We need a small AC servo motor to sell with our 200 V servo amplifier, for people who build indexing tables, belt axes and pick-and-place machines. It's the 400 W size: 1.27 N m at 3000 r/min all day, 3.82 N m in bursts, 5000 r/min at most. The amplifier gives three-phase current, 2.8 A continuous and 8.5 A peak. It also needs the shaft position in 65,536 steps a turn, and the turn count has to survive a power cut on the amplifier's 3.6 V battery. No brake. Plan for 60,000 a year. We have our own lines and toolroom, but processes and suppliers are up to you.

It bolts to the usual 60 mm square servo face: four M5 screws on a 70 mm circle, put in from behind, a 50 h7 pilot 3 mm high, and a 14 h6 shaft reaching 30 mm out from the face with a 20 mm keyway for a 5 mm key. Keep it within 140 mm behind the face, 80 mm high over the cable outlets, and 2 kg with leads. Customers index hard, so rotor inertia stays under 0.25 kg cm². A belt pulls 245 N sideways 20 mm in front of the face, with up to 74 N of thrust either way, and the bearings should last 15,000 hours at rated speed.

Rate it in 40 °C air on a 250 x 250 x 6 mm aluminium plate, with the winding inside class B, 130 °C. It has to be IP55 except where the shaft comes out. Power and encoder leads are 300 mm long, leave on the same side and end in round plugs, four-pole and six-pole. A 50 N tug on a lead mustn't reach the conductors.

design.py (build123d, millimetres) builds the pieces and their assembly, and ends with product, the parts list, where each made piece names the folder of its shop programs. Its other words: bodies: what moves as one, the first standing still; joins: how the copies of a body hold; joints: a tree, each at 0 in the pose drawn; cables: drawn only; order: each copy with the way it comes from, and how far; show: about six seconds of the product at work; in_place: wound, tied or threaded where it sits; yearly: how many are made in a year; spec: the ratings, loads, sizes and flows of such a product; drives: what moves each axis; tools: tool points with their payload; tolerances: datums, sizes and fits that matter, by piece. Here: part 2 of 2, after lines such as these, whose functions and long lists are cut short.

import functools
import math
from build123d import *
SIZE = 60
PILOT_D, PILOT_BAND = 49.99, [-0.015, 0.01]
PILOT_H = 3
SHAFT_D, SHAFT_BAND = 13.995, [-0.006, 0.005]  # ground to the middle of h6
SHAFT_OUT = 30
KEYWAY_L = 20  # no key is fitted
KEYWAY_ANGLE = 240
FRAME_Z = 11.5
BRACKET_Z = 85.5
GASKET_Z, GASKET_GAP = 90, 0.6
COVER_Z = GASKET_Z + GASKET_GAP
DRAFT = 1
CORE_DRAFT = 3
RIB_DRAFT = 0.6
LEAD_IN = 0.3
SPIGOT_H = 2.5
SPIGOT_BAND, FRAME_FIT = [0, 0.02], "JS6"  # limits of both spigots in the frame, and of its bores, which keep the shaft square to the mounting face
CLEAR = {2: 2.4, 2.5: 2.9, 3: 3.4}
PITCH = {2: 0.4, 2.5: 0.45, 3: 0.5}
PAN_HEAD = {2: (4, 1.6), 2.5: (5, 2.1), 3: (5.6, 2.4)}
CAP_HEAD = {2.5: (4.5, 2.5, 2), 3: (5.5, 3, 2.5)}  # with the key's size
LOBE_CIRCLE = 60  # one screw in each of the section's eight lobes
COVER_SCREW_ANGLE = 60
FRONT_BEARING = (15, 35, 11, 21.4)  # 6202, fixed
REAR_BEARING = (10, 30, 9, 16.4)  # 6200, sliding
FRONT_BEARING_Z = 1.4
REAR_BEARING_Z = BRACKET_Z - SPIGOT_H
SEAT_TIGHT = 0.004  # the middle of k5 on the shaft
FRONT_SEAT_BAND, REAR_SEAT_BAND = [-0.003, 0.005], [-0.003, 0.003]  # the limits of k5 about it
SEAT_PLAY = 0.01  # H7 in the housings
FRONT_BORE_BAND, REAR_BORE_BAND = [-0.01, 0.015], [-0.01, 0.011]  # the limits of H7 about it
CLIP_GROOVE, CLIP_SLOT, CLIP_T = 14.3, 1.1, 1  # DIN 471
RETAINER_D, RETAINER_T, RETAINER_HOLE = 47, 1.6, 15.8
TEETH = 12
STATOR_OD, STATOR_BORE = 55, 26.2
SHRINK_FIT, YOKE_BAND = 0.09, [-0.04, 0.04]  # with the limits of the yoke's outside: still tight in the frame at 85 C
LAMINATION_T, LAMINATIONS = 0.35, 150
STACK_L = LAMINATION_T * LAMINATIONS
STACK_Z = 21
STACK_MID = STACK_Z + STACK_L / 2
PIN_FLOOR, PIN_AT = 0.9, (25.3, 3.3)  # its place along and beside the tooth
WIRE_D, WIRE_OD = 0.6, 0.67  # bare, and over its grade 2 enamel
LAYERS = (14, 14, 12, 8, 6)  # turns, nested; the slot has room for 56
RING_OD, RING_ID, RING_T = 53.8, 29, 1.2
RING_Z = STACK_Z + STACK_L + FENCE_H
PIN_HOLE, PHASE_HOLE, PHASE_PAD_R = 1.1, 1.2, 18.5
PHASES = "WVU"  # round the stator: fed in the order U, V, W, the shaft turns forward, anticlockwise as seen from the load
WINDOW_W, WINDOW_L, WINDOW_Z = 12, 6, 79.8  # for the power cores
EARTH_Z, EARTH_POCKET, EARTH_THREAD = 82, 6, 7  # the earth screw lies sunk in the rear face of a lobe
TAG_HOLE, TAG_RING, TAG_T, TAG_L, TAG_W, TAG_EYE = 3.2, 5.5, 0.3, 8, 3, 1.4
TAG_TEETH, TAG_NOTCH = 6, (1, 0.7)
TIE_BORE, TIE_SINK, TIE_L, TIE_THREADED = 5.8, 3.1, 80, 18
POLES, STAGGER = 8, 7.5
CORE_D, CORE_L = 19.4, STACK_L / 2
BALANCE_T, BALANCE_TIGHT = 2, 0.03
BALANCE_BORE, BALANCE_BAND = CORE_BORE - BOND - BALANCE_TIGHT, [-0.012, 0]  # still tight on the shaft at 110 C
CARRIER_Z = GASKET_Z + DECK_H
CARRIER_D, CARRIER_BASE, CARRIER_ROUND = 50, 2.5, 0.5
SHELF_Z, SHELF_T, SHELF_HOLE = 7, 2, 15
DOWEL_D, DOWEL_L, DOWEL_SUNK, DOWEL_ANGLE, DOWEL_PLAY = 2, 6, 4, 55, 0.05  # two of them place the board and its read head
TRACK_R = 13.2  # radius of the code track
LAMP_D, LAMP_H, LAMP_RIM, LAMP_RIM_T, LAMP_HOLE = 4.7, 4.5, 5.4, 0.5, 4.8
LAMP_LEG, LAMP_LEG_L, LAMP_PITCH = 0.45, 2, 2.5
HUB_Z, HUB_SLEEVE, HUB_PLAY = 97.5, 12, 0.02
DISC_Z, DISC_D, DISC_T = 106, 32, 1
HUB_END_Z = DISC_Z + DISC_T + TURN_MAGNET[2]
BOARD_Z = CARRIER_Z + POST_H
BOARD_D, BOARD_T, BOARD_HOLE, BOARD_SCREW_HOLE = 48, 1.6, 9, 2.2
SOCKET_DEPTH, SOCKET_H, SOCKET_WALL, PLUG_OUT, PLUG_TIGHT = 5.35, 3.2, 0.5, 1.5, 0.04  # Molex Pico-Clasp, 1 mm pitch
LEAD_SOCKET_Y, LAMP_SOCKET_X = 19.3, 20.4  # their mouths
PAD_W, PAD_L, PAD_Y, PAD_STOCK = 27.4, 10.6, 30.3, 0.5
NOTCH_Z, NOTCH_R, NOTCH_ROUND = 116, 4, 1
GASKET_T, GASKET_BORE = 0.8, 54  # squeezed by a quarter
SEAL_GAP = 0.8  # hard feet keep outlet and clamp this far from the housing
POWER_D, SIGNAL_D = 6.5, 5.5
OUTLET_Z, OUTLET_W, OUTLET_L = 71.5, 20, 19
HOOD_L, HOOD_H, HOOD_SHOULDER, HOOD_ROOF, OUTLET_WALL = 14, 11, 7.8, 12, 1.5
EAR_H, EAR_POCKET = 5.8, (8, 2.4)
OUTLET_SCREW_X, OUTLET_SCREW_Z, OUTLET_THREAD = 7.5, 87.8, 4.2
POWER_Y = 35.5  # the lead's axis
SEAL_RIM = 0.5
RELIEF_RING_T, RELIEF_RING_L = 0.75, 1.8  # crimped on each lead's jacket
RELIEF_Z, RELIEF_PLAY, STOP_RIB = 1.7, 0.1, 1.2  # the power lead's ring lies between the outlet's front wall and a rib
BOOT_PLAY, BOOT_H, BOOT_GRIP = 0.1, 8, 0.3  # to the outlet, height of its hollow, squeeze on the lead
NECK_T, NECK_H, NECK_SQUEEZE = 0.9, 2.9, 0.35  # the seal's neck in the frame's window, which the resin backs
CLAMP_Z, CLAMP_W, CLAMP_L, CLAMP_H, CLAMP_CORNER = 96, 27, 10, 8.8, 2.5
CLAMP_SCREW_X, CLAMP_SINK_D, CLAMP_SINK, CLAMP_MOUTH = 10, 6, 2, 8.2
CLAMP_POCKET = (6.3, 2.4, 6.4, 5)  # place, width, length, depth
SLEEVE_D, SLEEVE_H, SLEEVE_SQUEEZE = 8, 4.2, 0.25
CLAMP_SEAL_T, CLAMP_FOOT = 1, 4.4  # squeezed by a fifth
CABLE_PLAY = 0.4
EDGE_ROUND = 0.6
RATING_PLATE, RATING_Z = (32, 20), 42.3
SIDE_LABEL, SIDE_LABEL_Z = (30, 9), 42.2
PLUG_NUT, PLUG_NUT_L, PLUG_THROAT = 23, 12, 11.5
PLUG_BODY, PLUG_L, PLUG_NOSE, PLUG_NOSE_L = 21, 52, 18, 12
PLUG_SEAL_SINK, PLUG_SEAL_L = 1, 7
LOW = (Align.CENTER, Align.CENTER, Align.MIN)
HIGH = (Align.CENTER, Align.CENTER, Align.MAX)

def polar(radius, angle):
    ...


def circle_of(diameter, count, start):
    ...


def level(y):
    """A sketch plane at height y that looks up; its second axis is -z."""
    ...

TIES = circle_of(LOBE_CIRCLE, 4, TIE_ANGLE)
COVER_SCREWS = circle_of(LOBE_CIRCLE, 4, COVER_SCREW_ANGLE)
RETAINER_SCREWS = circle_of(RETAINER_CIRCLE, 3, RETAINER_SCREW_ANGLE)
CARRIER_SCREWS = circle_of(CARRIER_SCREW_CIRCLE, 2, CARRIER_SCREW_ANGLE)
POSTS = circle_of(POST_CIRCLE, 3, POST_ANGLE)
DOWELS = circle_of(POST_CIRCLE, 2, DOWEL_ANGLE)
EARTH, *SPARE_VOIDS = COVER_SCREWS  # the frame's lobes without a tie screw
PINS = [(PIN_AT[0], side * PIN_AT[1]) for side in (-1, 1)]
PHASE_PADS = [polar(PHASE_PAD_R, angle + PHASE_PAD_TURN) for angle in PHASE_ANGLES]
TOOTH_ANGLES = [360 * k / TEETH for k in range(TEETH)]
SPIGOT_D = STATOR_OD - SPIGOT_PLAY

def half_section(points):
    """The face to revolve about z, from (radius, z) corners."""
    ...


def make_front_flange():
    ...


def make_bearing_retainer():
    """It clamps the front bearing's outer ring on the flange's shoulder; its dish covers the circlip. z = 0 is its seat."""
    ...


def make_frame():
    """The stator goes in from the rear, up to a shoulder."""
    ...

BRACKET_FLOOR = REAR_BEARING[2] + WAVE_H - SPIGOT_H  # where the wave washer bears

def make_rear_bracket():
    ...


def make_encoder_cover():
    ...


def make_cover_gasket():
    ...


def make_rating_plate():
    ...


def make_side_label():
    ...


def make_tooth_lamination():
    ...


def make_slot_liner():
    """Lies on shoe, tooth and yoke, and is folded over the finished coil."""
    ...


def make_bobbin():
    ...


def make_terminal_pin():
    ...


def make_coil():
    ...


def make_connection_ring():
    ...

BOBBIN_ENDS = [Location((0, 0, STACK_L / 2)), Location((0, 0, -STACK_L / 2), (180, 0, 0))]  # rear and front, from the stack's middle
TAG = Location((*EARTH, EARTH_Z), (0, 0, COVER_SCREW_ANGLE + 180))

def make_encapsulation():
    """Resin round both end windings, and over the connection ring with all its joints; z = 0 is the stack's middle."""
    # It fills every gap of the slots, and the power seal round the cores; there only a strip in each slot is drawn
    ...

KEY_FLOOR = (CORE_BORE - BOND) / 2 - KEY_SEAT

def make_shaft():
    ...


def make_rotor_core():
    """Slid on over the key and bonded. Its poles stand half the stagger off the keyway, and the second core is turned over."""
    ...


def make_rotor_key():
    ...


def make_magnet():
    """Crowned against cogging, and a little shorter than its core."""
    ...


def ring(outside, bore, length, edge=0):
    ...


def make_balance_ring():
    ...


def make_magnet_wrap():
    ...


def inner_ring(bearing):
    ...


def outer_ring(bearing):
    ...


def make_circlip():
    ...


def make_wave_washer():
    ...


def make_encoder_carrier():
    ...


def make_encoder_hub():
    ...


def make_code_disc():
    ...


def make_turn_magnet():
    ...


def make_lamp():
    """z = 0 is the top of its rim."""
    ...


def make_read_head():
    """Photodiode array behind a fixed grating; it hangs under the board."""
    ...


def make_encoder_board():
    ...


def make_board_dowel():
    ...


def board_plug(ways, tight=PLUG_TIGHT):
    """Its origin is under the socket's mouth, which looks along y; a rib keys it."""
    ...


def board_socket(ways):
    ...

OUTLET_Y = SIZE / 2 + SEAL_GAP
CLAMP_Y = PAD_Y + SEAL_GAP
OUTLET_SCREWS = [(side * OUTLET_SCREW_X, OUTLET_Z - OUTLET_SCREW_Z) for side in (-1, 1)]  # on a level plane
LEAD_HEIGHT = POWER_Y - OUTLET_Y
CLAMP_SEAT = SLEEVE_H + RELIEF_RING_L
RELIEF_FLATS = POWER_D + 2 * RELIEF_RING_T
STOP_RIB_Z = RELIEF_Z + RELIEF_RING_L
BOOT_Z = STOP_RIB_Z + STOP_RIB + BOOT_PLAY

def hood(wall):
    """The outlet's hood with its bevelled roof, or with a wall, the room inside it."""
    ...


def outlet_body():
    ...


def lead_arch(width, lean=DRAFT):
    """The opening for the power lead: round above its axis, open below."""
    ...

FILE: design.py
@functools.cache
def outlet_room():
    with BuildPart() as room:
        add(hood(OUTLET_WALL))
        with BuildSketch(level(HOOD_H)):  # a rib behind the lead's ring, and a cheek on two of its flats
            with Locations((0, -STOP_RIB_Z - STOP_RIB / 2)):
                Rectangle(OUTLET_W, STOP_RIB)
            with GridLocations(RELIEF_FLATS + RELIEF_PLAY + STOP_RIB, 1, 2, 1):
                Rectangle(STOP_RIB, STOP_RIB_Z + STOP_RIB / 2, align=(Align.CENTER, Align.MAX))
        extrude(amount=-HOOD_H, taper=RIB_DRAFT, mode=Mode.SUBTRACT)
        extrude(lead_arch(POWER_D + CABLE_PLAY), amount=BOOT_Z)
        with BuildSketch(level(-SEAL_GAP)):
            with Locations((0, -(HOOD_L + OUTLET_L) / 2)):
                RectangleRounded(*EAR_POCKET, 0.8)
        extrude(amount=SEAL_GAP + EAR_H - OUTLET_WALL, taper=DRAFT)
        with BuildSketch(level(-SEAL_GAP)):
            with Locations(*OUTLET_SCREWS):
                Circle(CLEAR[2] / 2 + 0.1)
        extrude(amount=SEAL_GAP + EAR_H, taper=DRAFT)
    return room.part


def make_power_outlet():
    with BuildPart() as outlet:
        add(outlet_body())
        add(outlet_room(), mode=Mode.SUBTRACT)
    return outlet.part


def seal_hollow():
    """Where the cores turn down from the lead into the motor."""
    with BuildPart() as hollow:
        with BuildSketch(level(-SEAL_GAP - NECK_H)):
            with Locations((0, OUTLET_Z - WINDOW_Z)):
                SlotOverall(WINDOW_W - 2 * NECK_T, WINDOW_L - 2 * NECK_T)
        extrude(amount=NECK_H + SEAL_GAP + BOOT_H)
    return hollow.part


def make_power_seal():
    """A closed boot on a mat. It is tight on the lead and in the window by its own stretch, so that no steady force lifts the outlet, which only covers it."""
    with BuildPart() as seal:
        add(hood(OUTLET_WALL + BOOT_PLAY))
        split(bisect_by=Plane.XY.offset(BOOT_Z), keep=Keep.TOP)
        with BuildSketch(level(0)):
            with Locations((0, (SEAL_RIM + BOOT_PLAY - HOOD_L) / 2)):
                RectangleRounded(OUTLET_W + 2 * SEAL_RIM, HOOD_L + SEAL_RIM - BOOT_PLAY, 1)
        extrude(amount=-SEAL_GAP)
        with BuildSketch(level(-SEAL_GAP)):
            with Locations((0, OUTLET_Z - WINDOW_Z)):
                SlotOverall(WINDOW_W + 2 * NECK_SQUEEZE, WINDOW_L + 2 * NECK_SQUEEZE)
        extrude(amount=-NECK_H)
        chamfer(seal.edges().group_by(Axis.Y)[0], NECK_SQUEEZE + LEAD_IN / 2)
        add(seal_hollow(), mode=Mode.SUBTRACT)
        with BuildSketch(level(0)):  # cradle under the lead
            with Locations((0, -OUTLET_WALL / 2)):
                Rectangle(POWER_D + CABLE_PLAY, OUTLET_WALL)
        extrude(amount=LEAD_HEIGHT - POWER_D / 4)
        with Locations((0, LEAD_HEIGHT, 0)):
            Cylinder(POWER_D / 2 - BOOT_GRIP, WINDOW_Z - OUTLET_Z, align=LOW, mode=Mode.SUBTRACT)
    return seal.part


def make_power_strain_relief():
    """Crimped to a hexagon: it takes pull, push and twist from the lead to the outlet."""
    with BuildPart() as relief:
        with BuildSketch():
            RegularPolygon(RELIEF_FLATS / 2, 6, major_radius=False, rotation=30)
            Circle(POWER_D / 2, mode=Mode.SUBTRACT)
        extrude(amount=RELIEF_RING_L)
    return relief.part


@functools.cache
def clamp_body():
    with BuildPart() as body:
        with BuildSketch(level(0)):
            RectangleRounded(CLAMP_W, CLAMP_L, CLAMP_CORNER)
        extrude(amount=CLAMP_H, taper=DRAFT)
        fillet(body.edges().group_by(Axis.Y)[-1], EDGE_ROUND)
        with BuildSketch(level(0)):  # the screws clamp these feet on the cover
            with GridLocations(2 * CLAMP_SCREW_X, 1, 2, 1):
                Circle(CLAMP_FOOT / 2)
        extrude(amount=-SEAL_GAP, taper=DRAFT)
        with BuildSketch(level(CLAMP_H - CLAMP_SINK)):  # the screw heads lie sunk, open to the ends
            with GridLocations(2 * CLAMP_SCREW_X + CLAMP_SINK_D, 1, 2, 1):
                SlotCenterToCenter(CLAMP_SINK_D, CLAMP_SINK_D)
        extrude(amount=CLAMP_SINK, taper=-CORE_DRAFT, mode=Mode.SUBTRACT)
        with Locations(Location(level(CLAMP_SEAT))):  # a flared mouth lets the lead bend
            Cone((SIGNAL_D + CABLE_PLAY) / 2, CLAMP_MOUTH / 2, CLAMP_H - CLAMP_SEAT, align=LOW, mode=Mode.SUBTRACT)
    return body.part


@functools.cache
def clamp_room():
    place, width, length, depth = CLAMP_POCKET
    with BuildPart() as room:
        with BuildSketch(level(0)):
            Circle(SLEEVE_D / 2 - SLEEVE_SQUEEZE)
        extrude(amount=CLAMP_SEAT, taper=DRAFT)
        with BuildSketch(level(0)):
            with GridLocations(2 * place, 1, 2, 1):
                RectangleRounded(width, length, 0.8)
        extrude(amount=depth, taper=DRAFT)
        with BuildSketch(level(-SEAL_GAP)):
            with GridLocations(2 * CLAMP_SCREW_X, 1, 2, 1):
                Circle(CLEAR[2] / 2 + 0.1)
        extrude(amount=SEAL_GAP + CLAMP_H - CLAMP_SINK, taper=DRAFT)
    return room.part


def make_encoder_clamp():
    with BuildPart() as clamp:
        add(clamp_body())
        add(clamp_room(), mode=Mode.SUBTRACT)
    return clamp.part


def make_encoder_seal():
    """Gasket with the sleeve that the clamp squeezes onto the lead."""
    with BuildPart() as seal:
        with BuildSketch(level(-SEAL_GAP)):
            RectangleRounded(CLAMP_W, CLAMP_L, CLAMP_CORNER)
            with GridLocations(2 * CLAMP_SCREW_X, 1, 2, 1):
                Circle((CLAMP_FOOT + CABLE_PLAY) / 2, mode=Mode.SUBTRACT)
        extrude(amount=CLAMP_SEAL_T)
        with BuildSketch(level(0)):
            Circle(SLEEVE_D / 2)
        extrude(amount=SLEEVE_H, taper=DRAFT)
        with BuildSketch(level(-SEAL_GAP)):
            Circle(SIGNAL_D / 2)
        extrude(amount=CLAMP_H, mode=Mode.SUBTRACT)
    return seal.part


def make_encoder_strain_relief():
    """Takes a pull on the lead to the clamp."""
    return ring(SIGNAL_D + 2 * RELIEF_RING_T, SIGNAL_D, RELIEF_RING_L)


def round_plug(contacts):
    """Cap nut at z = 0, body, and a keyed nose round the pins."""
    nose = PLUG_L - PLUG_NOSE_L
    with BuildPart() as plug:
        revolve(half_section([(PLUG_THROAT / 2, 0), (PLUG_NUT / 2 - 1, 0), (PLUG_NUT / 2, 1), (PLUG_NUT / 2, PLUG_NUT_L), (PLUG_NOSE / 2, PLUG_NUT_L),
                              (PLUG_NOSE / 2, PLUG_NUT_L + 2), (PLUG_BODY / 2, PLUG_NUT_L + 2), (PLUG_BODY / 2, nose), (PLUG_NOSE / 2, nose), (PLUG_NOSE / 2, PLUG_L),
                              (PLUG_NOSE / 2 - 1.5, PLUG_L), (PLUG_NOSE / 2 - 1.5, nose), (0, nose),
                              (0, PLUG_SEAL_SINK + PLUG_SEAL_L), (PLUG_THROAT / 2, PLUG_SEAL_SINK + PLUG_SEAL_L)]), Axis.Z)
        with PolarLocations(PLUG_NUT / 2, 2):  # spanner flats
            Box(2, PLUG_NUT, PLUG_NUT_L, align=LOW, mode=Mode.SUBTRACT)
        with Locations((0, PLUG_NOSE / 2 - 1.5, nose)):
            Box(2, 2, PLUG_NOSE_L, align=LOW)
        with Locations(*[(x, y, nose) for x, y in circle_of(PLUG_NOSE / 2, contacts, 90 + 180 / contacts)]):
            Cylinder(0.75, PLUG_NOSE_L - 3, align=LOW)
    return plug.part


def plug_seal(lead):
    return ring(PLUG_THROAT, lead, PLUG_SEAL_L)


# ================================================================ Screws and earth tag

def shank(d, length):
    with BuildPart() as part:
        Cylinder(d / 2, length, align=HIGH)
        chamfer(part.edges().group_by(Axis.Z)[0], 0.12 * d)
    return part.part


def pan_screw(d, length):
    across, high = PAN_HEAD[d]
    with BuildPart() as screw:
        Cylinder(across / 2, high, align=LOW)
        fillet(screw.edges().group_by(Axis.Z)[-1], 0.55 * high)
        add(shank(d, length))
        with BuildSketch(Plane.XZ) as wing:  # cross recess
            Polygon((-d / 2, high), (-d / 6, high / 4), (d / 6, high / 4), (d / 2, high), align=None)
        with PolarLocations(0, 2, 0, 180):
            add(extrude(wing.sketch, amount=d / 8, both=True, mode=Mode.PRIVATE), mode=Mode.SUBTRACT)
    return screw.part


def cap_screw(d, length):
    across, high, key = CAP_HEAD[d]
    with BuildPart() as screw:
        Cylinder(across / 2, high, align=LOW)
        chamfer(screw.edges().group_by(Axis.Z)[-1], d / 10)
        add(shank(d, length))
        with BuildSketch(Plane.XY.offset(high)):
            RegularPolygon(key / 2, 6, major_radius=False)
        extrude(amount=-0.55 * high, mode=Mode.SUBTRACT)
    return screw.part


def make_earth_tag():
    with BuildPart() as tag:
        with BuildSketch():
            Circle(TAG_RING / 2)
            with Locations((TAG_L / 2, 0)):
                SlotOverall(TAG_L, TAG_W)
            Circle(TAG_HOLE / 2, mode=Mode.SUBTRACT)
            with PolarLocations(TAG_HOLE / 2, TAG_TEETH):  # its twisted teeth bite and lock the screw; drawn flat
                Rectangle(*TAG_NOTCH, mode=Mode.SUBTRACT)
            with Locations((TAG_L - TAG_W / 2, 0)):
                Circle(TAG_EYE / 2, mode=Mode.SUBTRACT)
        extrude(amount=TAG_T)
    return tag.part


# ================================================================ Assembly: the motor lies on its flat side, the shaft toward -y

MOTOR = Location(Plane(origin=(0, 0, SIZE / 2), x_dir=(-1, 0, 0), z_dir=(0, 1, 0)))
FORWARD, UPRIGHT = Rot(180, 0, 0), Rot(-90, 0, 0)  # a screw's head looks to the shaft end, or up


def at(z, x=0, y=0, turn=0):
    return MOTOR * Location((x, y, z), (0, 0, turn))


def rotor_at(z, turn=0):
    return at(z, turn=KEYWAY_ANGLE + turn)


def place(x, y, z):
    """A point of the motor, in the product's frame."""
    return [-x, z, y + SIZE / 2]


def way(x, y, z):
    return [-x, z, y]


POWER_PLUG_WAY = Vector(0.1, 0.76, -0.64).normalized()
POWER_PLUG_AT = Vector(-48, 88, PLUG_NOSE / 2 * math.sqrt(1 - POWER_PLUG_WAY.Z ** 2) - PLUG_L * POWER_PLUG_WAY.Z)
POWER_PLUG = Location(Plane(origin=POWER_PLUG_AT, z_dir=POWER_PLUG_WAY))
SIGNAL_PLUG_AT = Vector(-43, 40, PLUG_NUT / 2)
SIGNAL_PLUG = Location(Plane(origin=SIGNAL_PLUG_AT, x_dir=(-1, 0, 0), z_dir=(0, 1, 0)))
LEAD_SOCKET = at(BOARD_Z + BOARD_T, 0, LEAD_SOCKET_Y)
LAMP_SOCKET = at(BOARD_Z + BOARD_T, LAMP_SOCKET_X, 0, -90)
OVER = Rot(180, 0, 0)
ROWS = [(STACK_MID + side * CORE_L / 2, -side * STAGGER / 2) for side in (-1, 1)]  # middle and turn of each row of magnets
SHEETS = [STACK_Z + k * LAMINATION_T for k in range(LAMINATIONS)]

if __name__ == "__main__":
    tooth, liner, bobbin, pin, coil = make_tooth_lamination(), make_slot_liner(), make_bobbin(), make_terminal_pin(), make_coil()
    core, magnet, balance_ring, dowel = make_rotor_core(), make_magnet(), make_balance_ring(), make_board_dowel()
    retainer_screw, tie_screw, cover_screw, carrier_screw = pan_screw(2.5, 8), cap_screw(3, TIE_L), pan_screw(3, 30), cap_screw(2.5, 8)
    board_screw, outlet_screw = pan_screw(2, 6), pan_screw(2, 10)
    assembly = Compound(children=[
        at(0) * make_front_flange(),  # Front flange-1
        at(FRONT_BEARING_Z) * make_bearing_retainer(),  # Bearing retainer-1
        *[at(FRONT_BEARING_Z - RETAINER_T, x, y) * FORWARD * retainer_screw for x, y in RETAINER_SCREWS],  # Retainer screw
        at(FRAME_Z) * make_frame(),  # Frame-1
        at(BRACKET_Z) * make_rear_bracket(),  # Rear bracket-1
        *[at(GASKET_Z - TIE_SINK, x, y) * tie_screw for x, y in TIES],  # Tie screw
        MOTOR * TAG * make_earth_tag(),  # Earth tag-1
        at(EARTH_Z + TAG_T, *EARTH) * pan_screw(3, 6),  # Earth screw-1
        *[at(z) * tooth for z in SHEETS],  # Tooth lamination
        *[at(STACK_MID, turn=angle) * side * liner for side in (Location(), OVER) for angle in TOOTH_ANGLES],  # Slot liner
        *[at(STACK_MID, turn=angle) * end * bobbin for end in BOBBIN_ENDS for angle in TOOTH_ANGLES],  # Bobbin
        *[at(STACK_Z + STACK_L + PIN_FLOOR, turn=angle) * Pos(x, y) * pin for angle in TOOTH_ANGLES for x, y in PINS],  # Terminal pin
        *[at(STACK_MID, turn=angle) * coil for angle in TOOTH_ANGLES],  # Coil
        at(RING_Z) * make_connection_ring(),  # Connection ring-1
        at(STACK_MID) * make_encapsulation(),  # Encapsulation-1
        rotor_at(0) * make_shaft(),  # Shaft-1
        rotor_at(STACK_MID) * Location((KEY_FLOOR, 0, 0), (0, 90, 0)) * make_rotor_key(),  # Rotor key-1
        rotor_at(STACK_Z) * core,  # Rotor core-1
        rotor_at(STACK_Z + STACK_L) * OVER * core,  # Rotor core-2
        *[rotor_at(z, turn + 360 * k / POLES) * magnet for z, turn in ROWS for k in range(POLES)],  # Magnet
        *[rotor_at(z) * balance_ring for z in (STACK_Z - BALANCE_T, STACK_Z + STACK_L)],  # Balance ring
        rotor_at(STACK_Z - BALANCE_T) * make_magnet_wrap(),  # Magnet wrap-1
        rotor_at(FRONT_BEARING_Z) * inner_ring(FRONT_BEARING),  # Front bearing inner ring-1
        at(FRONT_BEARING_Z) * outer_ring(FRONT_BEARING),  # Front bearing outer ring-1
        rotor_at(FRONT_BEARING_Z - CLIP_T) * make_circlip(),  # Circlip-1
        rotor_at(REAR_BEARING_Z) * inner_ring(REAR_BEARING),  # Rear bearing inner ring-1
        at(REAR_BEARING_Z) * outer_ring(REAR_BEARING),  # Rear bearing outer ring-1
        at(REAR_BEARING_Z + REAR_BEARING[2]) * make_wave_washer(),  # Wave washer-1
        at(CARRIER_Z) * make_encoder_carrier(),  # Encoder carrier-1
        *[at(CARRIER_Z + CARRIER_BASE, x, y) * carrier_screw for x, y in CARRIER_SCREWS],  # Carrier screw
        *[at(BOARD_Z - DOWEL_SUNK, x, y) * dowel for x, y in DOWELS],  # Board dowel
        at(CARRIER_Z + SHELF_Z, TRACK_R) * make_lamp(),  # Encoder lamp-1
        rotor_at(HUB_Z) * make_encoder_hub(),  # Encoder hub-1
        rotor_at(DISC_Z) * make_code_disc(),  # Code disc-1
        rotor_at(DISC_Z + DISC_T) * make_turn_magnet(),  # Turn magnet-1
        rotor_at(HUB_END_Z) * cap_screw(3, 12),  # Hub screw-1
        at(BOARD_Z) * make_encoder_board(),  # Encoder board-1
        at(BOARD_Z, TRACK_R) * make_read_head(),  # Read head-1
        LEAD_SOCKET * board_socket(6),  # Lead socket-1
        LEAD_SOCKET * board_plug(6),  # Lead plug-1
        LAMP_SOCKET * board_socket(2),  # Lamp socket-1
        LAMP_SOCKET * board_plug(2),  # Lamp plug-1
        *[at(BOARD_Z + BOARD_T, x, y) * board_screw for x, y in POSTS],  # Board screw
        at((GASKET_Z + COVER_Z - GASKET_T) / 2) * make_cover_gasket(),  # Cover gasket-1
        at(COVER_Z) * make_encoder_cover(),  # Encoder cover-1
        *[at(NOTCH_Z, x, y) * cover_screw for x, y in COVER_SCREWS],  # Cover screw
        at(OUTLET_Z, 0, OUTLET_Y) * make_power_seal(),  # Power seal-1
        at(OUTLET_Z + RELIEF_Z, 0, POWER_Y) * make_power_strain_relief(),  # Power strain relief-1
        at(OUTLET_Z, 0, OUTLET_Y) * make_power_outlet(),  # Power outlet-1
        *[at(OUTLET_SCREW_Z, side * OUTLET_SCREW_X, OUTLET_Y + EAR_H) * UPRIGHT * outlet_screw for side in (-1, 1)],  # Outlet screw
        at(CLAMP_Z, 0, CLAMP_Y) * make_encoder_seal(),  # Encoder seal-1
        at(CLAMP_Z, 0, CLAMP_Y + SLEEVE_H) * UPRIGHT * make_encoder_strain_relief(),  # Encoder strain relief-1
        at(CLAMP_Z, 0, CLAMP_Y) * make_encoder_clamp(),  # Encoder clamp-1
        *[at(CLAMP_Z, side * CLAMP_SCREW_X, CLAMP_Y + CLAMP_H - CLAMP_SINK) * UPRIGHT * outlet_screw for side in (-1, 1)],  # Clamp screw
        at(RATING_Z, 0, SIZE / 2) * UPRIGHT * make_rating_plate(),  # Rating plate-1
        at(SIDE_LABEL_Z, -SIZE / 2, 0, 90) * UPRIGHT * make_side_label(),  # Side label-1
        POWER_PLUG * round_plug(4),  # Power plug-1
        POWER_PLUG * Pos(0, 0, PLUG_SEAL_SINK) * plug_seal(POWER_D),  # Power plug seal-1
        SIGNAL_PLUG * round_plug(6),  # Encoder plug-1
        SIGNAL_PLUG * Pos(0, 0, PLUG_SEAL_SINK) * plug_seal(SIGNAL_D),  # Encoder plug seal-1
    ])


def copies(name, count):
    return [f"{name}-{k + 1}" for k in range(count)]


def made(folder, material, finish):
    return {"folder": folder, "material": material, "finish": finish}


def bought(name, material, finish, grams, **more):
    return {"bought": name, "material": material, "finish": finish, "grams": grams, **more}


def put(names, side, travel):
    return {"put": [names] if isinstance(names, str) else names, "from": side, "travel": travel}


def core_wire(d, colour, *points):
    """A wire inside the housing, through (point, direction) pairs given in the motor's own axes."""
    return {"d": d, "finish": f"{colour} plastic", "through": [["housing", place(*point), way(*heading)] for point, heading in points]}


def lead(d, points):
    return {"d": d, "finish": "#3a3c44 rubber", "through": [["housing", list(point), list(heading)] for point, heading in points]}


FRONT, REAR, ABOVE, RIGHT = [0, -1, 0], [0, 1, 0], [0, 0, 1], [1, 0, 0]
BLACK, BLACK_PLASTIC = "#2b2d35 paint", "#33353c plastic"
TOOTH_SHEETS, LINERS, BOBBINS = copies("Tooth lamination", LAMINATIONS), copies("Slot liner", 2 * TEETH), copies("Bobbin", 2 * TEETH)
TERMINALS, COILS, MAGNETS = copies("Terminal pin", 2 * TEETH), copies("Coil", TEETH), copies("Magnet", 2 * POLES)
MAGNET_ANGLES = [KEYWAY_ANGLE + turn + 360 * k / POLES for _, turn in ROWS for k in range(POLES)]
LOCKED_SCREWS = [("Retainer screw", 3, "Front flange-1"), ("Tie screw", 4, "Front flange-1"), ("Carrier screw", 2, "Rear bracket-1"),
                 ("Board screw", 3, "Encoder carrier-1"), ("Hub screw", 1, "Shaft-1"), ("Cover screw", 4, "Rear bracket-1"), ("Outlet screw", 2, "Rear bracket-1")]
POWER_PLUG_NAME = "round power plug, 3 phases and earth, 250 V 10 A, IP67"
SIGNAL_PLUG_NAME = "round signal plug, 6 pins and shield, IP67"

# The leads' jackets end inside their seals; the cores go on from there.
JACKET_Z, JACKET_Y = WINDOW_Z - WINDOW_L / 2 + NECK_T, PAD_Y
POWER_CORE, SIGNAL_CORE = 1.2, 0.8  # 0.5 mm2 in ETFE, and 28 AWG
PHASE_COLOURS = {"U": "red", "V": "white", "W": "blue"}
CORE_Z = JACKET_Z + 3 * POWER_CORE  # the power cores go down behind the connection ring
CORE_XS = [(1.5 - k) * (POWER_CORE + 0.1) for k in range(4)]
TAG_EYE_AT = polar(LOBE_CIRCLE / 2 - TAG_L + TAG_W / 2, COVER_SCREW_ANGLE)
PLUG_LEVEL = BOARD_Z + BOARD_T + SOCKET_H / 2
DOWN, BACK = (0, -1, 0), (0, 0, 1)


def power_core(colour, x, end, z, heading):
    bend = CORE_Z - JACKET_Z
    return core_wire(POWER_CORE, colour, ((x, POWER_Y, JACKET_Z), BACK), ((x, POWER_Y - bend, CORE_Z), DOWN), ((x, PIN_AT[0], CORE_Z), DOWN), ((*end, z), heading))


def phase_core(colour, x, pad):
    return power_core(colour, x, pad, RING_Z + RING_T + POWER_CORE / 2, (2 * pad[0] / PHASE_PAD_R, -1, -0.1))


def signal_core(colour, k):
    (x, z), pin, edge = polar(2 * SIGNAL_CORE, 60 * k + 15), (2, 0, -2, -1, 1, 3)[k] - 0.5, BOARD_D / 2
    return core_wire(SIGNAL_CORE, colour, ((x, JACKET_Y, CLAMP_Z + z), DOWN), ((x, edge + 4.5 - z / 2, CLAMP_Z + z), DOWN), ((pin, edge - z / 2, CLAMP_Z + 7), BACK),
                     ((pin, edge, PLUG_LEVEL - 4), BACK), ((pin, LEAD_SOCKET_Y + PLUG_OUT, PLUG_LEVEL), DOWN))


def lamp_wire(colour, side):
    low, edge = CARRIER_Z + SHELF_Z - LAMP_RIM_T - LAMP_LEG_L + SIGNAL_CORE / 2, BOARD_D / 2 + 0.2
    return core_wire(SIGNAL_CORE, colour, ((TRACK_R, side * LAMP_PITCH / 2, low), (1, 0, 0)), ((edge - 4, side, low), (1, 0, 0)), ((edge, side / 2, low + 4), BACK),
                     ((edge, side / 2, PLUG_LEVEL - 3.2), BACK), ((LAMP_SOCKET_X + PLUG_OUT, side / 2, PLUG_LEVEL), (-1, 0, 0)))


POWER_LEAD = [  # point and heading; both leads are drawn shorter than their 300 mm
    (place(0, POWER_Y, JACKET_Z), FRONT), (place(0, POWER_Y, OUTLET_Z - 1), FRONT),
    ((-3.5, 57, 69), (-3, -9, 4)), ((-4, 37, 83), (2, -8, 5)), ((1.5, 18, 88.5), (2, -10, -1)), ((2.5, 7.5, 84), (-1, -7, -6)),
    ((-2.5, 1.5, 74), (-6, -2, -7)), ((-14, 1.5, 67), (-10, 2, -2)), ((-26, 5.5, 68), (-8, 5, 3)), ((-32, 12, 72), (-5, 8, 5)),
    ((-37.5, 26.5, 78), (-3, 9, 2)), ((-43, 43, 77), (-2, 9, -4)), ((-45, 64, 61.5), (-1, 7, -7)),
    (POWER_PLUG_AT, POWER_PLUG_WAY), (POWER_PLUG_AT + POWER_PLUG_WAY * (PLUG_SEAL_SINK + PLUG_SEAL_L), POWER_PLUG_WAY)]
SIGNAL_LEAD = [
    (place(0, JACKET_Y, CLAMP_Z), ABOVE), (place(0, CLAMP_Y + CLAMP_SEAT, CLAMP_Z), ABOVE),
    ((0.5, 90.5, 75), (1, -8, 6)), ((1.5, 77.5, 82.5), (1, -9, 4)), ((3.5, 53.5, 90.5), (1, -10, 2)), ((10.5, 21, 94.5), (2, -10, -1)),
    ((13.5, 4.5, 89.5), (1, -8, -5)), ((14, -5.5, 78), (0, -5, -9)), ((11.5, -12.5, 63.5), (-3, -4, -9)), ((2.5, -20.5, 48), (-6, -4, -7)),
    ((-10, -23.5, 36.5), (-8, 2, -6)), ((-20.5, -17, 29.5), (-5, 7, -4)), ((-33, 0, 19), (-5, 8, -4)), ((-39, 15.5, 12.5), (-2, 9, -2)),
    (SIGNAL_PLUG_AT, REAR), (SIGNAL_PLUG_AT + Vector(REAR) * (PLUG_SEAL_SINK + PLUG_SEAL_L), REAR)]

product = {
    "name": "AC servo motor 400 W, 200 V, 60 mm flange",
    "yearly": 60000,
    "pieces": {
        "Front flange": made("front_flange", "aluminium A380", "aluminium"),
        "Bearing retainer": made("bearing_retainer", "aluminium A380", BLACK),
        "Frame": made("frame", "aluminium 6063-T6", BLACK),
        "Rear bracket": made("rear_bracket", "aluminium A380", BLACK),
        "Encoder cover": made("encoder_cover", "aluminium A380", BLACK),
        "Cover gasket": made("cover_gasket", "rubber NBR", "black rubber"),
        "Tooth lamination": made("tooth_lamination", "electrical steel M270-35A", "steel"),
        "Slot liner": made("slot_liner", "PET", "white plastic"),
        "Bobbin": made("bobbin", "PBT-GF30 V0", "#e6dcc0 plastic"),
        "Connection ring": made("connection_ring", "FR4", "green"),
        "Shaft": made("shaft", "steel C45", "steel"),
        "Rotor core": made("rotor_core", "sintered steel", "steel"),
        "Balance ring": made("balance_ring", "aluminium 6061-T6", "aluminium"),
        "Encoder carrier": made("encoder_carrier", "aluminium A380", "aluminium"),
        "Encoder hub": made("encoder_hub", "aluminium 6061-T6", "aluminium"),
        "Encoder board": made("encoder_board", "FR4", "green"),
        "Power outlet": made("power_outlet", "PBT-GF30 V0", BLACK_PLASTIC),
        "Power seal": made("power_seal", "rubber NBR", "black rubber"),
        "Encoder clamp": made("encoder_clamp", "PBT-GF30 V0", BLACK_PLASTIC),
        "Encoder seal": made("encoder_seal", "rubber NBR", "black rubber"),
        "Rating plate": made("rating_plate", "PET", "#c9cad0 plastic"),
        "Side label": made("side_label", "PET", "white plastic"),
        "Coil": bought(f"enamelled copper winding wire {WIRE_D} mm, grade 2, class F, {sum(LAYERS)} turns", "copper", "copper", 17.9),  # only the wire is bought, and wound here
        "Terminal pin": bought("square terminal pin 0.64 x 6.5, pointed", "brass, tinned", "tinned", 0.022),
        "Encapsulation": bought("filled epoxy potting resin, class F", "epoxy resin", "#8a6a3a plastic", 25),
        "Magnet": bought("crowned arc magnet 26 x 8.7 x 2.8, neodymium N42SH", "neodymium magnet", "nickel", 4.2),
        "Magnet wrap": bought("glass-fibre banding tape with epoxy, 0.15 mm", "glass fibre", "clear", 1.3),
        "Rotor key": bought("parallel key DIN6885 A 3 x 3 x 16, steel C45", "steel C45", "bright steel", 1.08),
        "Board dowel": {"bought": "ISO2338 2x6"},
        "Front bearing inner ring": {"bought": "BEARING 6202"},
        "Front bearing outer ring": {"bought": "BEARING 6202"},
        "Rear bearing inner ring": {"bought": "BEARING 6200"},
        "Rear bearing outer ring": {"bought": "BEARING 6200"},
        "Wave washer": bought("wave spring washer for bearing 6200, 29.6 x 24.7 x 0.5, 2.2 high, 128 N/mm", "spring steel", "bright steel", 0.82, flexible=True),
        "Circlip": bought("shaft circlip DIN 471 15 x 1, groove 14.3 x 1.1", "spring steel", "blackened spring steel", 0.72),
        "Code disc": bought("chrome-on-glass code disc 32 x 12 x 1, absolute", "glass", "clear", 1.7),
        "Turn magnet": bought("ring magnet 12 x 8 x 3, magnetised across, neodymium", "neodymium magnet", "nickel", 1.4),
        "Encoder lamp": bought("infrared LED 850 nm, TO-46 with collimating lens, 20 mA", "steel and glass", "gold", 0.3),
        "Read head": bought("photodiode array with grating and amplifiers, 3.3 V 10 mA", "glass and silicon", "grey plastic", 0.2),
        "Lead socket": bought("board socket Molex Pico-Clasp, 6 ways, 1 A, 105 C", "PA6", "#e8d9b0 plastic", 0.15),
        "Lead plug": bought("crimp plug Molex Pico-Clasp, 6 ways, 1 A, 105 C", "PA6", "white plastic", 0.1),
        "Lamp socket": bought("board socket Molex Pico-Clasp, 2 ways, 1 A, 105 C", "PA6", "#e8d9b0 plastic", 0.08),
        "Lamp plug": bought("crimp plug Molex Pico-Clasp, 2 ways, 1 A, 105 C", "PA6", "white plastic", 0.05),
        "Earth tag": bought("shakeproof solder tag M3, straight, short", "phosphor bronze, tinned", "tinned", 0.07),
        "Power strain relief": bought("hexagon crimp ring for a 6.5 mm lead, 8 x 1.8", "brass, tinned", "tinned", 0.34),
        "Encoder strain relief": bought("crimp ring for a 5.5 mm lead, 7 x 1.8", "brass, tinned", "tinned", 0.23),
        "Power plug": bought(POWER_PLUG_NAME, "PA6-GF30 and brass", BLACK_PLASTIC, 30),
        "Power plug seal": bought(POWER_PLUG_NAME, "rubber FKM", "#4d7a5a rubber", 0.8),
        "Encoder plug": bought(SIGNAL_PLUG_NAME, "PA6-GF30 and brass", BLACK_PLASTIC, 30),
        "Encoder plug seal": bought(SIGNAL_PLUG_NAME, "rubber FKM", "#4d7a5a rubber", 1),
        "Retainer screw": {"bought": "ISO7045 M2.5x8", "finish": "blackened steel"},  # tightened in turn to 0.25 N m
        "Tie screw": bought("motor tie screw M3 x 80, socket head, class 10.9", "steel", "blackened steel", 4.9,
                            threads=[{"male": True, "d": 3, "pitch": PITCH[3], "from": [0, 0, TIE_THREADED - TIE_L], "to": [0, 0, -TIE_L]}]),
        "Earth screw": {"bought": "ISO7045 M3x6"},
        "Carrier screw": {"bought": "ISO4762 M2.5x8"},
        "Hub screw": {"bought": "ISO4762 M3x12"},
        "Board screw": {"bought": "ISO7045 M2x6"},
        "Cover screw": {"bought": "ISO7045 M3x30", "finish": "blackened steel"},
        "Outlet screw": {"bought": "ISO7045 M2x10", "finish": "blackened steel"},
        "Clamp screw": {"bought": "ISO7045 M2x10", "finish": "blackened steel"},
    },
    "bodies": {
        "housing": ["Front flange-1"],
        "rotor": ["Shaft-1", "Rotor key-1", *copies("Rotor core", 2), *MAGNETS, *copies("Balance ring", 2), "Magnet wrap-1", "Front bearing inner ring-1", "Circlip-1",
                  "Rear bearing inner ring-1", "Encoder hub-1", "Code disc-1", "Turn magnet-1", "Hub screw-1"],
    },
    "joins": [
        # The frame's two end faces are closed with liquid gasket, which is not drawn
        # The laminations are stacked in the die and bonded by their varnish, and the hot frame is shrunk over the yoke
        *[[a, b, "glue"] for a, b in zip(TOOTH_SHEETS, TOOTH_SHEETS[1:])],
        *[[sheet, "Frame-1", "press"] for sheet in TOOTH_SHEETS],
        *[["Encapsulation-1", other, "glue"] for other in (TOOTH_SHEETS[0], TOOTH_SHEETS[-1], "Frame-1", *BOBBINS)],
        *[[wire, former, "linked"] for wire, former in zip(2 * COILS, BOBBINS)],
        *[[name, BOBBINS[k // 2], "press"] for k, name in enumerate(TERMINALS)],
        *[[name, other, "solder"] for k, name in enumerate(TERMINALS) for other in (COILS[k // 2], "Connection ring-1")],
        *[[name, "Shaft-1", "glue"] for name in copies("Rotor core", 2)],
        *[[name, "Shaft-1", "press"] for name in (*copies("Balance ring", 2), "Front bearing inner ring-1", "Rear bearing inner ring-1")],
        *[[name, "Encoder carrier-1", "press"] for name in copies("Board dowel", 2)],
        *[[name, f"Rotor core-{k // POLES + 1}", "glue"] for k, name in enumerate(MAGNETS)],
        *[["Magnet wrap-1", name, "glue"] for name in copies("Balance ring", 2)],
        ["Circlip-1", "Shaft-1", "snap"],
        *[[screw, thread, "glue"] for name, count, thread in LOCKED_SCREWS for screw in copies(name, count)],  # medium thread lock, which a driver undoes
        ["Code disc-1", "Encoder hub-1", "glue"],
        ["Turn magnet-1", "Encoder hub-1", "glue"],
        ["Encoder lamp-1", "Encoder carrier-1", "glue"],
        *[[name, "Encoder board-1", "solder"] for name in ("Read head-1", "Lead socket-1", "Lamp socket-1")],
        ["Lead plug-1", "Lead socket-1", "press"],  # both plugs hold by a friction lock and pull out by hand
        ["Lamp plug-1", "Lamp socket-1", "press"],
        ["Rating plate-1", "Frame-1", "glue"],
        ["Side label-1", "Frame-1", "glue"],
    ],

    "joints": [{"name": "shaft", "type": "hinge", "on": "housing", "moves": "rotor", "at": place(0, 0, 0), "axis": FRONT}],
    "drives": [{"joint": "shaft", "by": ["Coil-1", "Magnet-1"], "rated": 1.27, "peak": 3.82, "speed": 30000, "brake": False}],  # 5000 rpm at most, 3000 rated
    "tools": [{"on": "Shaft-1", "at": place(0, 0, -SHAFT_OUT + KEYWAY_L / 2), "payload_kg": 25}],  # it has no payload, but bears 245 N across the shaft
    # Supply, all from the servo amplifier, which stands in its own cabinet with the fuses, the overload protection and the battery:
    #   U, V, W  200 V three-phase, 2.8 A rated and 8.5 A peak: power plug, red, white and blue cores, connection ring, terminal pins, four coils a phase, star point
    #   earth    power plug, green and yellow core, tag and screw of its own on the frame
    #   5 V      0.1 A: encoder plug, red and black cores, board: lamp by its transistor, a 3.3 V regulator for read head and line driver,
    #            and through a diode a second one for the processor and the two turn sensors
    #   3.6 V    battery, 20 uA: encoder plug, orange and brown cores, through another diode to that second regulator, when the 5 V are off
    #   data     RS-485 pair, light blue and grey cores, from the board's line driver; the lead's shield ends on the plug's shell
    # The motor has no brake and no stop button: the machine's contactor cuts the amplifier, which shorts the phases.
    "cables": [
        lead(POWER_D, POWER_LEAD),
        lead(SIGNAL_D, SIGNAL_LEAD),
        *[phase_core(PHASE_COLOURS[phase], x, pad) for phase, x, pad in zip(PHASES, CORE_XS[1:], PHASE_PADS)],
        power_core("#9ac21c", CORE_XS[0], TAG_EYE_AT, EARTH_Z, (1, 0, 0.3)),
        *[signal_core(colour, k) for k, colour in enumerate(("black", "brown", "grey", "#7fb8e6", "orange", "red"))],
        lamp_wire("red", 1),
        lamp_wire("black", -1),
    ],
    # Outlets, seals and crimp rings are threaded on their leads before the cores are connected, and the plugs go on the leads' ends;
    "order": [
        *[{"group": f"rear bobbin {k + 1}", "steps": [{"put": [BOBBINS[k]]}, put(TERMINALS[2 * k:2 * k + 2], REAR, 8)]} for k in range(TEETH)],
        # One hinge of the bonded stack is slit by laser, and it is unrolled at the others for winding. Then the liners' flaps are folded over,
        # and it is rolled shut on a mandrel and welded at the slit. It is shown shut throughout
        {"group": "winding", "steps": [
            {"put": TOOTH_SHEETS[:1]},
            *[put(sheet, REAR, 5) for sheet in TOOTH_SHEETS[1:]],
            put(LINERS[:TEETH], REAR, 60),
            put(LINERS[TEETH:], REAR, 60),
            *[put(f"@rear bobbin {k + 1}", REAR, 10) for k in range(TEETH)],
            put(BOBBINS[TEETH:], FRONT, 10),
            {"put": COILS, "in_place": "wound"},
            put("Connection ring-1", REAR, 10)]},
        # The three phases and the earth are connected from the open rear end before the resin is poured
        {"group": "stator", "steps": [
            {"put": ["@winding"]},
            put("Frame-1", FRONT, 80),
            put("Power seal-1", ABOVE, 15),
            put("Earth tag-1", REAR, 10),
            put("Earth screw-1", REAR, 15),
            {"put": ["Encapsulation-1"], "in_place": "poured"}]},
        {"group": "front bearing", "steps": [{"put": ["Front bearing inner ring-1", "Front bearing outer ring-1"]}]},
        {"group": "rotor", "steps": [
            {"put": ["Shaft-1"]},
            put("Balance ring-1", REAR, 90),
            put("Rotor key-1", way(*polar(1, KEYWAY_ANGLE), 0), 10),
            *[put(name, REAR, 90) for name in copies("Rotor core", 2)],
            *[put(name, way(*polar(1, angle), 0), 10) for name, angle in zip(MAGNETS, MAGNET_ANGLES)],
            put("Balance ring-2", REAR, 35),
            {"put": ["Magnet wrap-1"], "in_place": "wound"},
            put("@front bearing", FRONT, 50),
            put("Circlip-1", FRONT, 40)]},
        {"group": "bracket", "steps": [{"put": ["Rear bracket-1"]}, put("Wave washer-1", FRONT, 15)]},
        {"group": "carrier", "steps": [{"put": ["Encoder carrier-1"]}, put(copies("Board dowel", 2), REAR, 10), put("Encoder lamp-1", FRONT, 15)]},
        {"group": "board", "steps": [{"put": ["Encoder board-1"]}, put("Read head-1", FRONT, 10), put(["Lead socket-1", "Lamp socket-1"], REAR, 10)]},
        {"put": ["Front flange-1"]},
        put("@rotor", FRONT, 110),
        put("Bearing retainer-1", FRONT, 35),
        put(copies("Retainer screw", 3), FRONT, 15),
        put("@stator", REAR, 100),
        put(["Rear bearing inner ring-1", "Rear bearing outer ring-1"], REAR, 25),
        put("@bracket", REAR, 25),
        put(copies("Tie screw", 4), REAR, 90),
        put("@carrier", REAR, 20),
        put(copies("Carrier screw", 2), REAR, 25),
        put("Encoder hub-1", REAR, 20),
        put("Hub screw-1", REAR, 20),
        put("Code disc-1", REAR, 15),  # on the tightened hub, its track is centred under a camera while the shaft turns; then the glue is cured by light
        put("Turn magnet-1", REAR, 15),
        put("@board", REAR, 15),
        put(copies("Board screw", 3), REAR, 15),
        put("Lamp plug-1", way(1, 0, 0), 10),
        put("Lead plug-1", ABOVE, 10),
        # The motor is now run against a master encoder; the commutation angle and the error that is left are stored in the board's processor
        put("Cover gasket-1", REAR, 30),
        put("Encoder cover-1", REAR, 35),
        put(copies("Cover screw", 4), REAR, 45),
        put("Power strain relief-1", ABOVE, 15),
        put("Power outlet-1", ABOVE, 15),
        put(copies("Outlet screw", 2), ABOVE, 20),
        put("Encoder seal-1", ABOVE, 15),
        put("Encoder strain relief-1", ABOVE, 15),
        put("Encoder clamp-1", ABOVE, 15),
        put(copies("Clamp screw", 2), ABOVE, 20),
        put("Rating plate-1", ABOVE, 10),
        put("Side label-1", RIGHT, 10),
        put(["Power plug-1", "Power plug seal-1"], [-1, 0, 0], 30),
        put(["Encoder plug-1", "Encoder plug seal-1"], [-1, 0, 0], 30),
    ],
    "show": [
        {"move": {"shaft": 150}, "seconds": 1},
        {"move": {"shaft": 1230}, "seconds": 2.5, "steady": True},
        {"move": {"shaft": 870}, "seconds": 1},
        {"move": {"shaft": 1080}, "seconds": 1.5},
    ],
    "tolerances": {
        "Shaft": {"features": [{"at": [-SHAFT_D / 2, 0, -SHAFT_OUT / 2], "size": SHAFT_BAND},
                               {"at": [-(FRONT_BEARING[0] + SEAT_TIGHT) / 2, 0, FRONT_BEARING_Z + FRONT_BEARING[2] / 2], "size": FRONT_SEAT_BAND},
                               {"at": [-(REAR_BEARING[0] + SEAT_TIGHT) / 2, 0, REAR_BEARING_Z + REAR_BEARING[2] / 2], "size": REAR_SEAT_BAND}]},
        "Front flange": {"features": [{"at": [PILOT_D / 2, 0, -PILOT_H / 2], "size": PILOT_BAND},
                                      {"at": [SPIGOT_D / 2, 0, FRAME_Z + SPIGOT_H / 2], "size": SPIGOT_BAND},
                                      {"at": [(FRONT_BEARING[1] + SEAT_PLAY) / 2, 0, FRONT_BEARING_Z + FRONT_BEARING[2] / 2], "size": FRONT_BORE_BAND}]},
        "Rear bracket": {"features": [{"at": [SPIGOT_D / 2, 0, -SPIGOT_H / 2], "size": SPIGOT_BAND},
                                      {"at": [(REAR_BEARING[1] + SEAT_PLAY) / 2, 0, BRACKET_FLOOR / 2], "size": REAR_BORE_BAND}]},
        "Frame": {"features": [{"at": [STATOR_OD / 2, 0, z], "size": FRAME_FIT} for z in (SPIGOT_H / 2, STACK_MID - FRAME_Z)]},
        "Tooth lamination": {"features": [{"at": [(STATOR_OD + SHRINK_FIT) / 2, 0, LAMINATION_T / 2], "size": YOKE_BAND}]},
        "Balance ring": {"features": [{"at": [BALANCE_BORE / 2, 0, BALANCE_T / 2], "size": BALANCE_BAND}]},
    },
    "spec": {
        "grams": 1700,  # with both leads
        "volts": 200, "watts": 400,
        "ip": 55,  # apart from the shaft's opening, which has no seal
        "mates": [["Front flange-1", "PCD 70"]],
        "loads": [{"joint": "shaft", "newton_metres": 3.82}],
    },
}
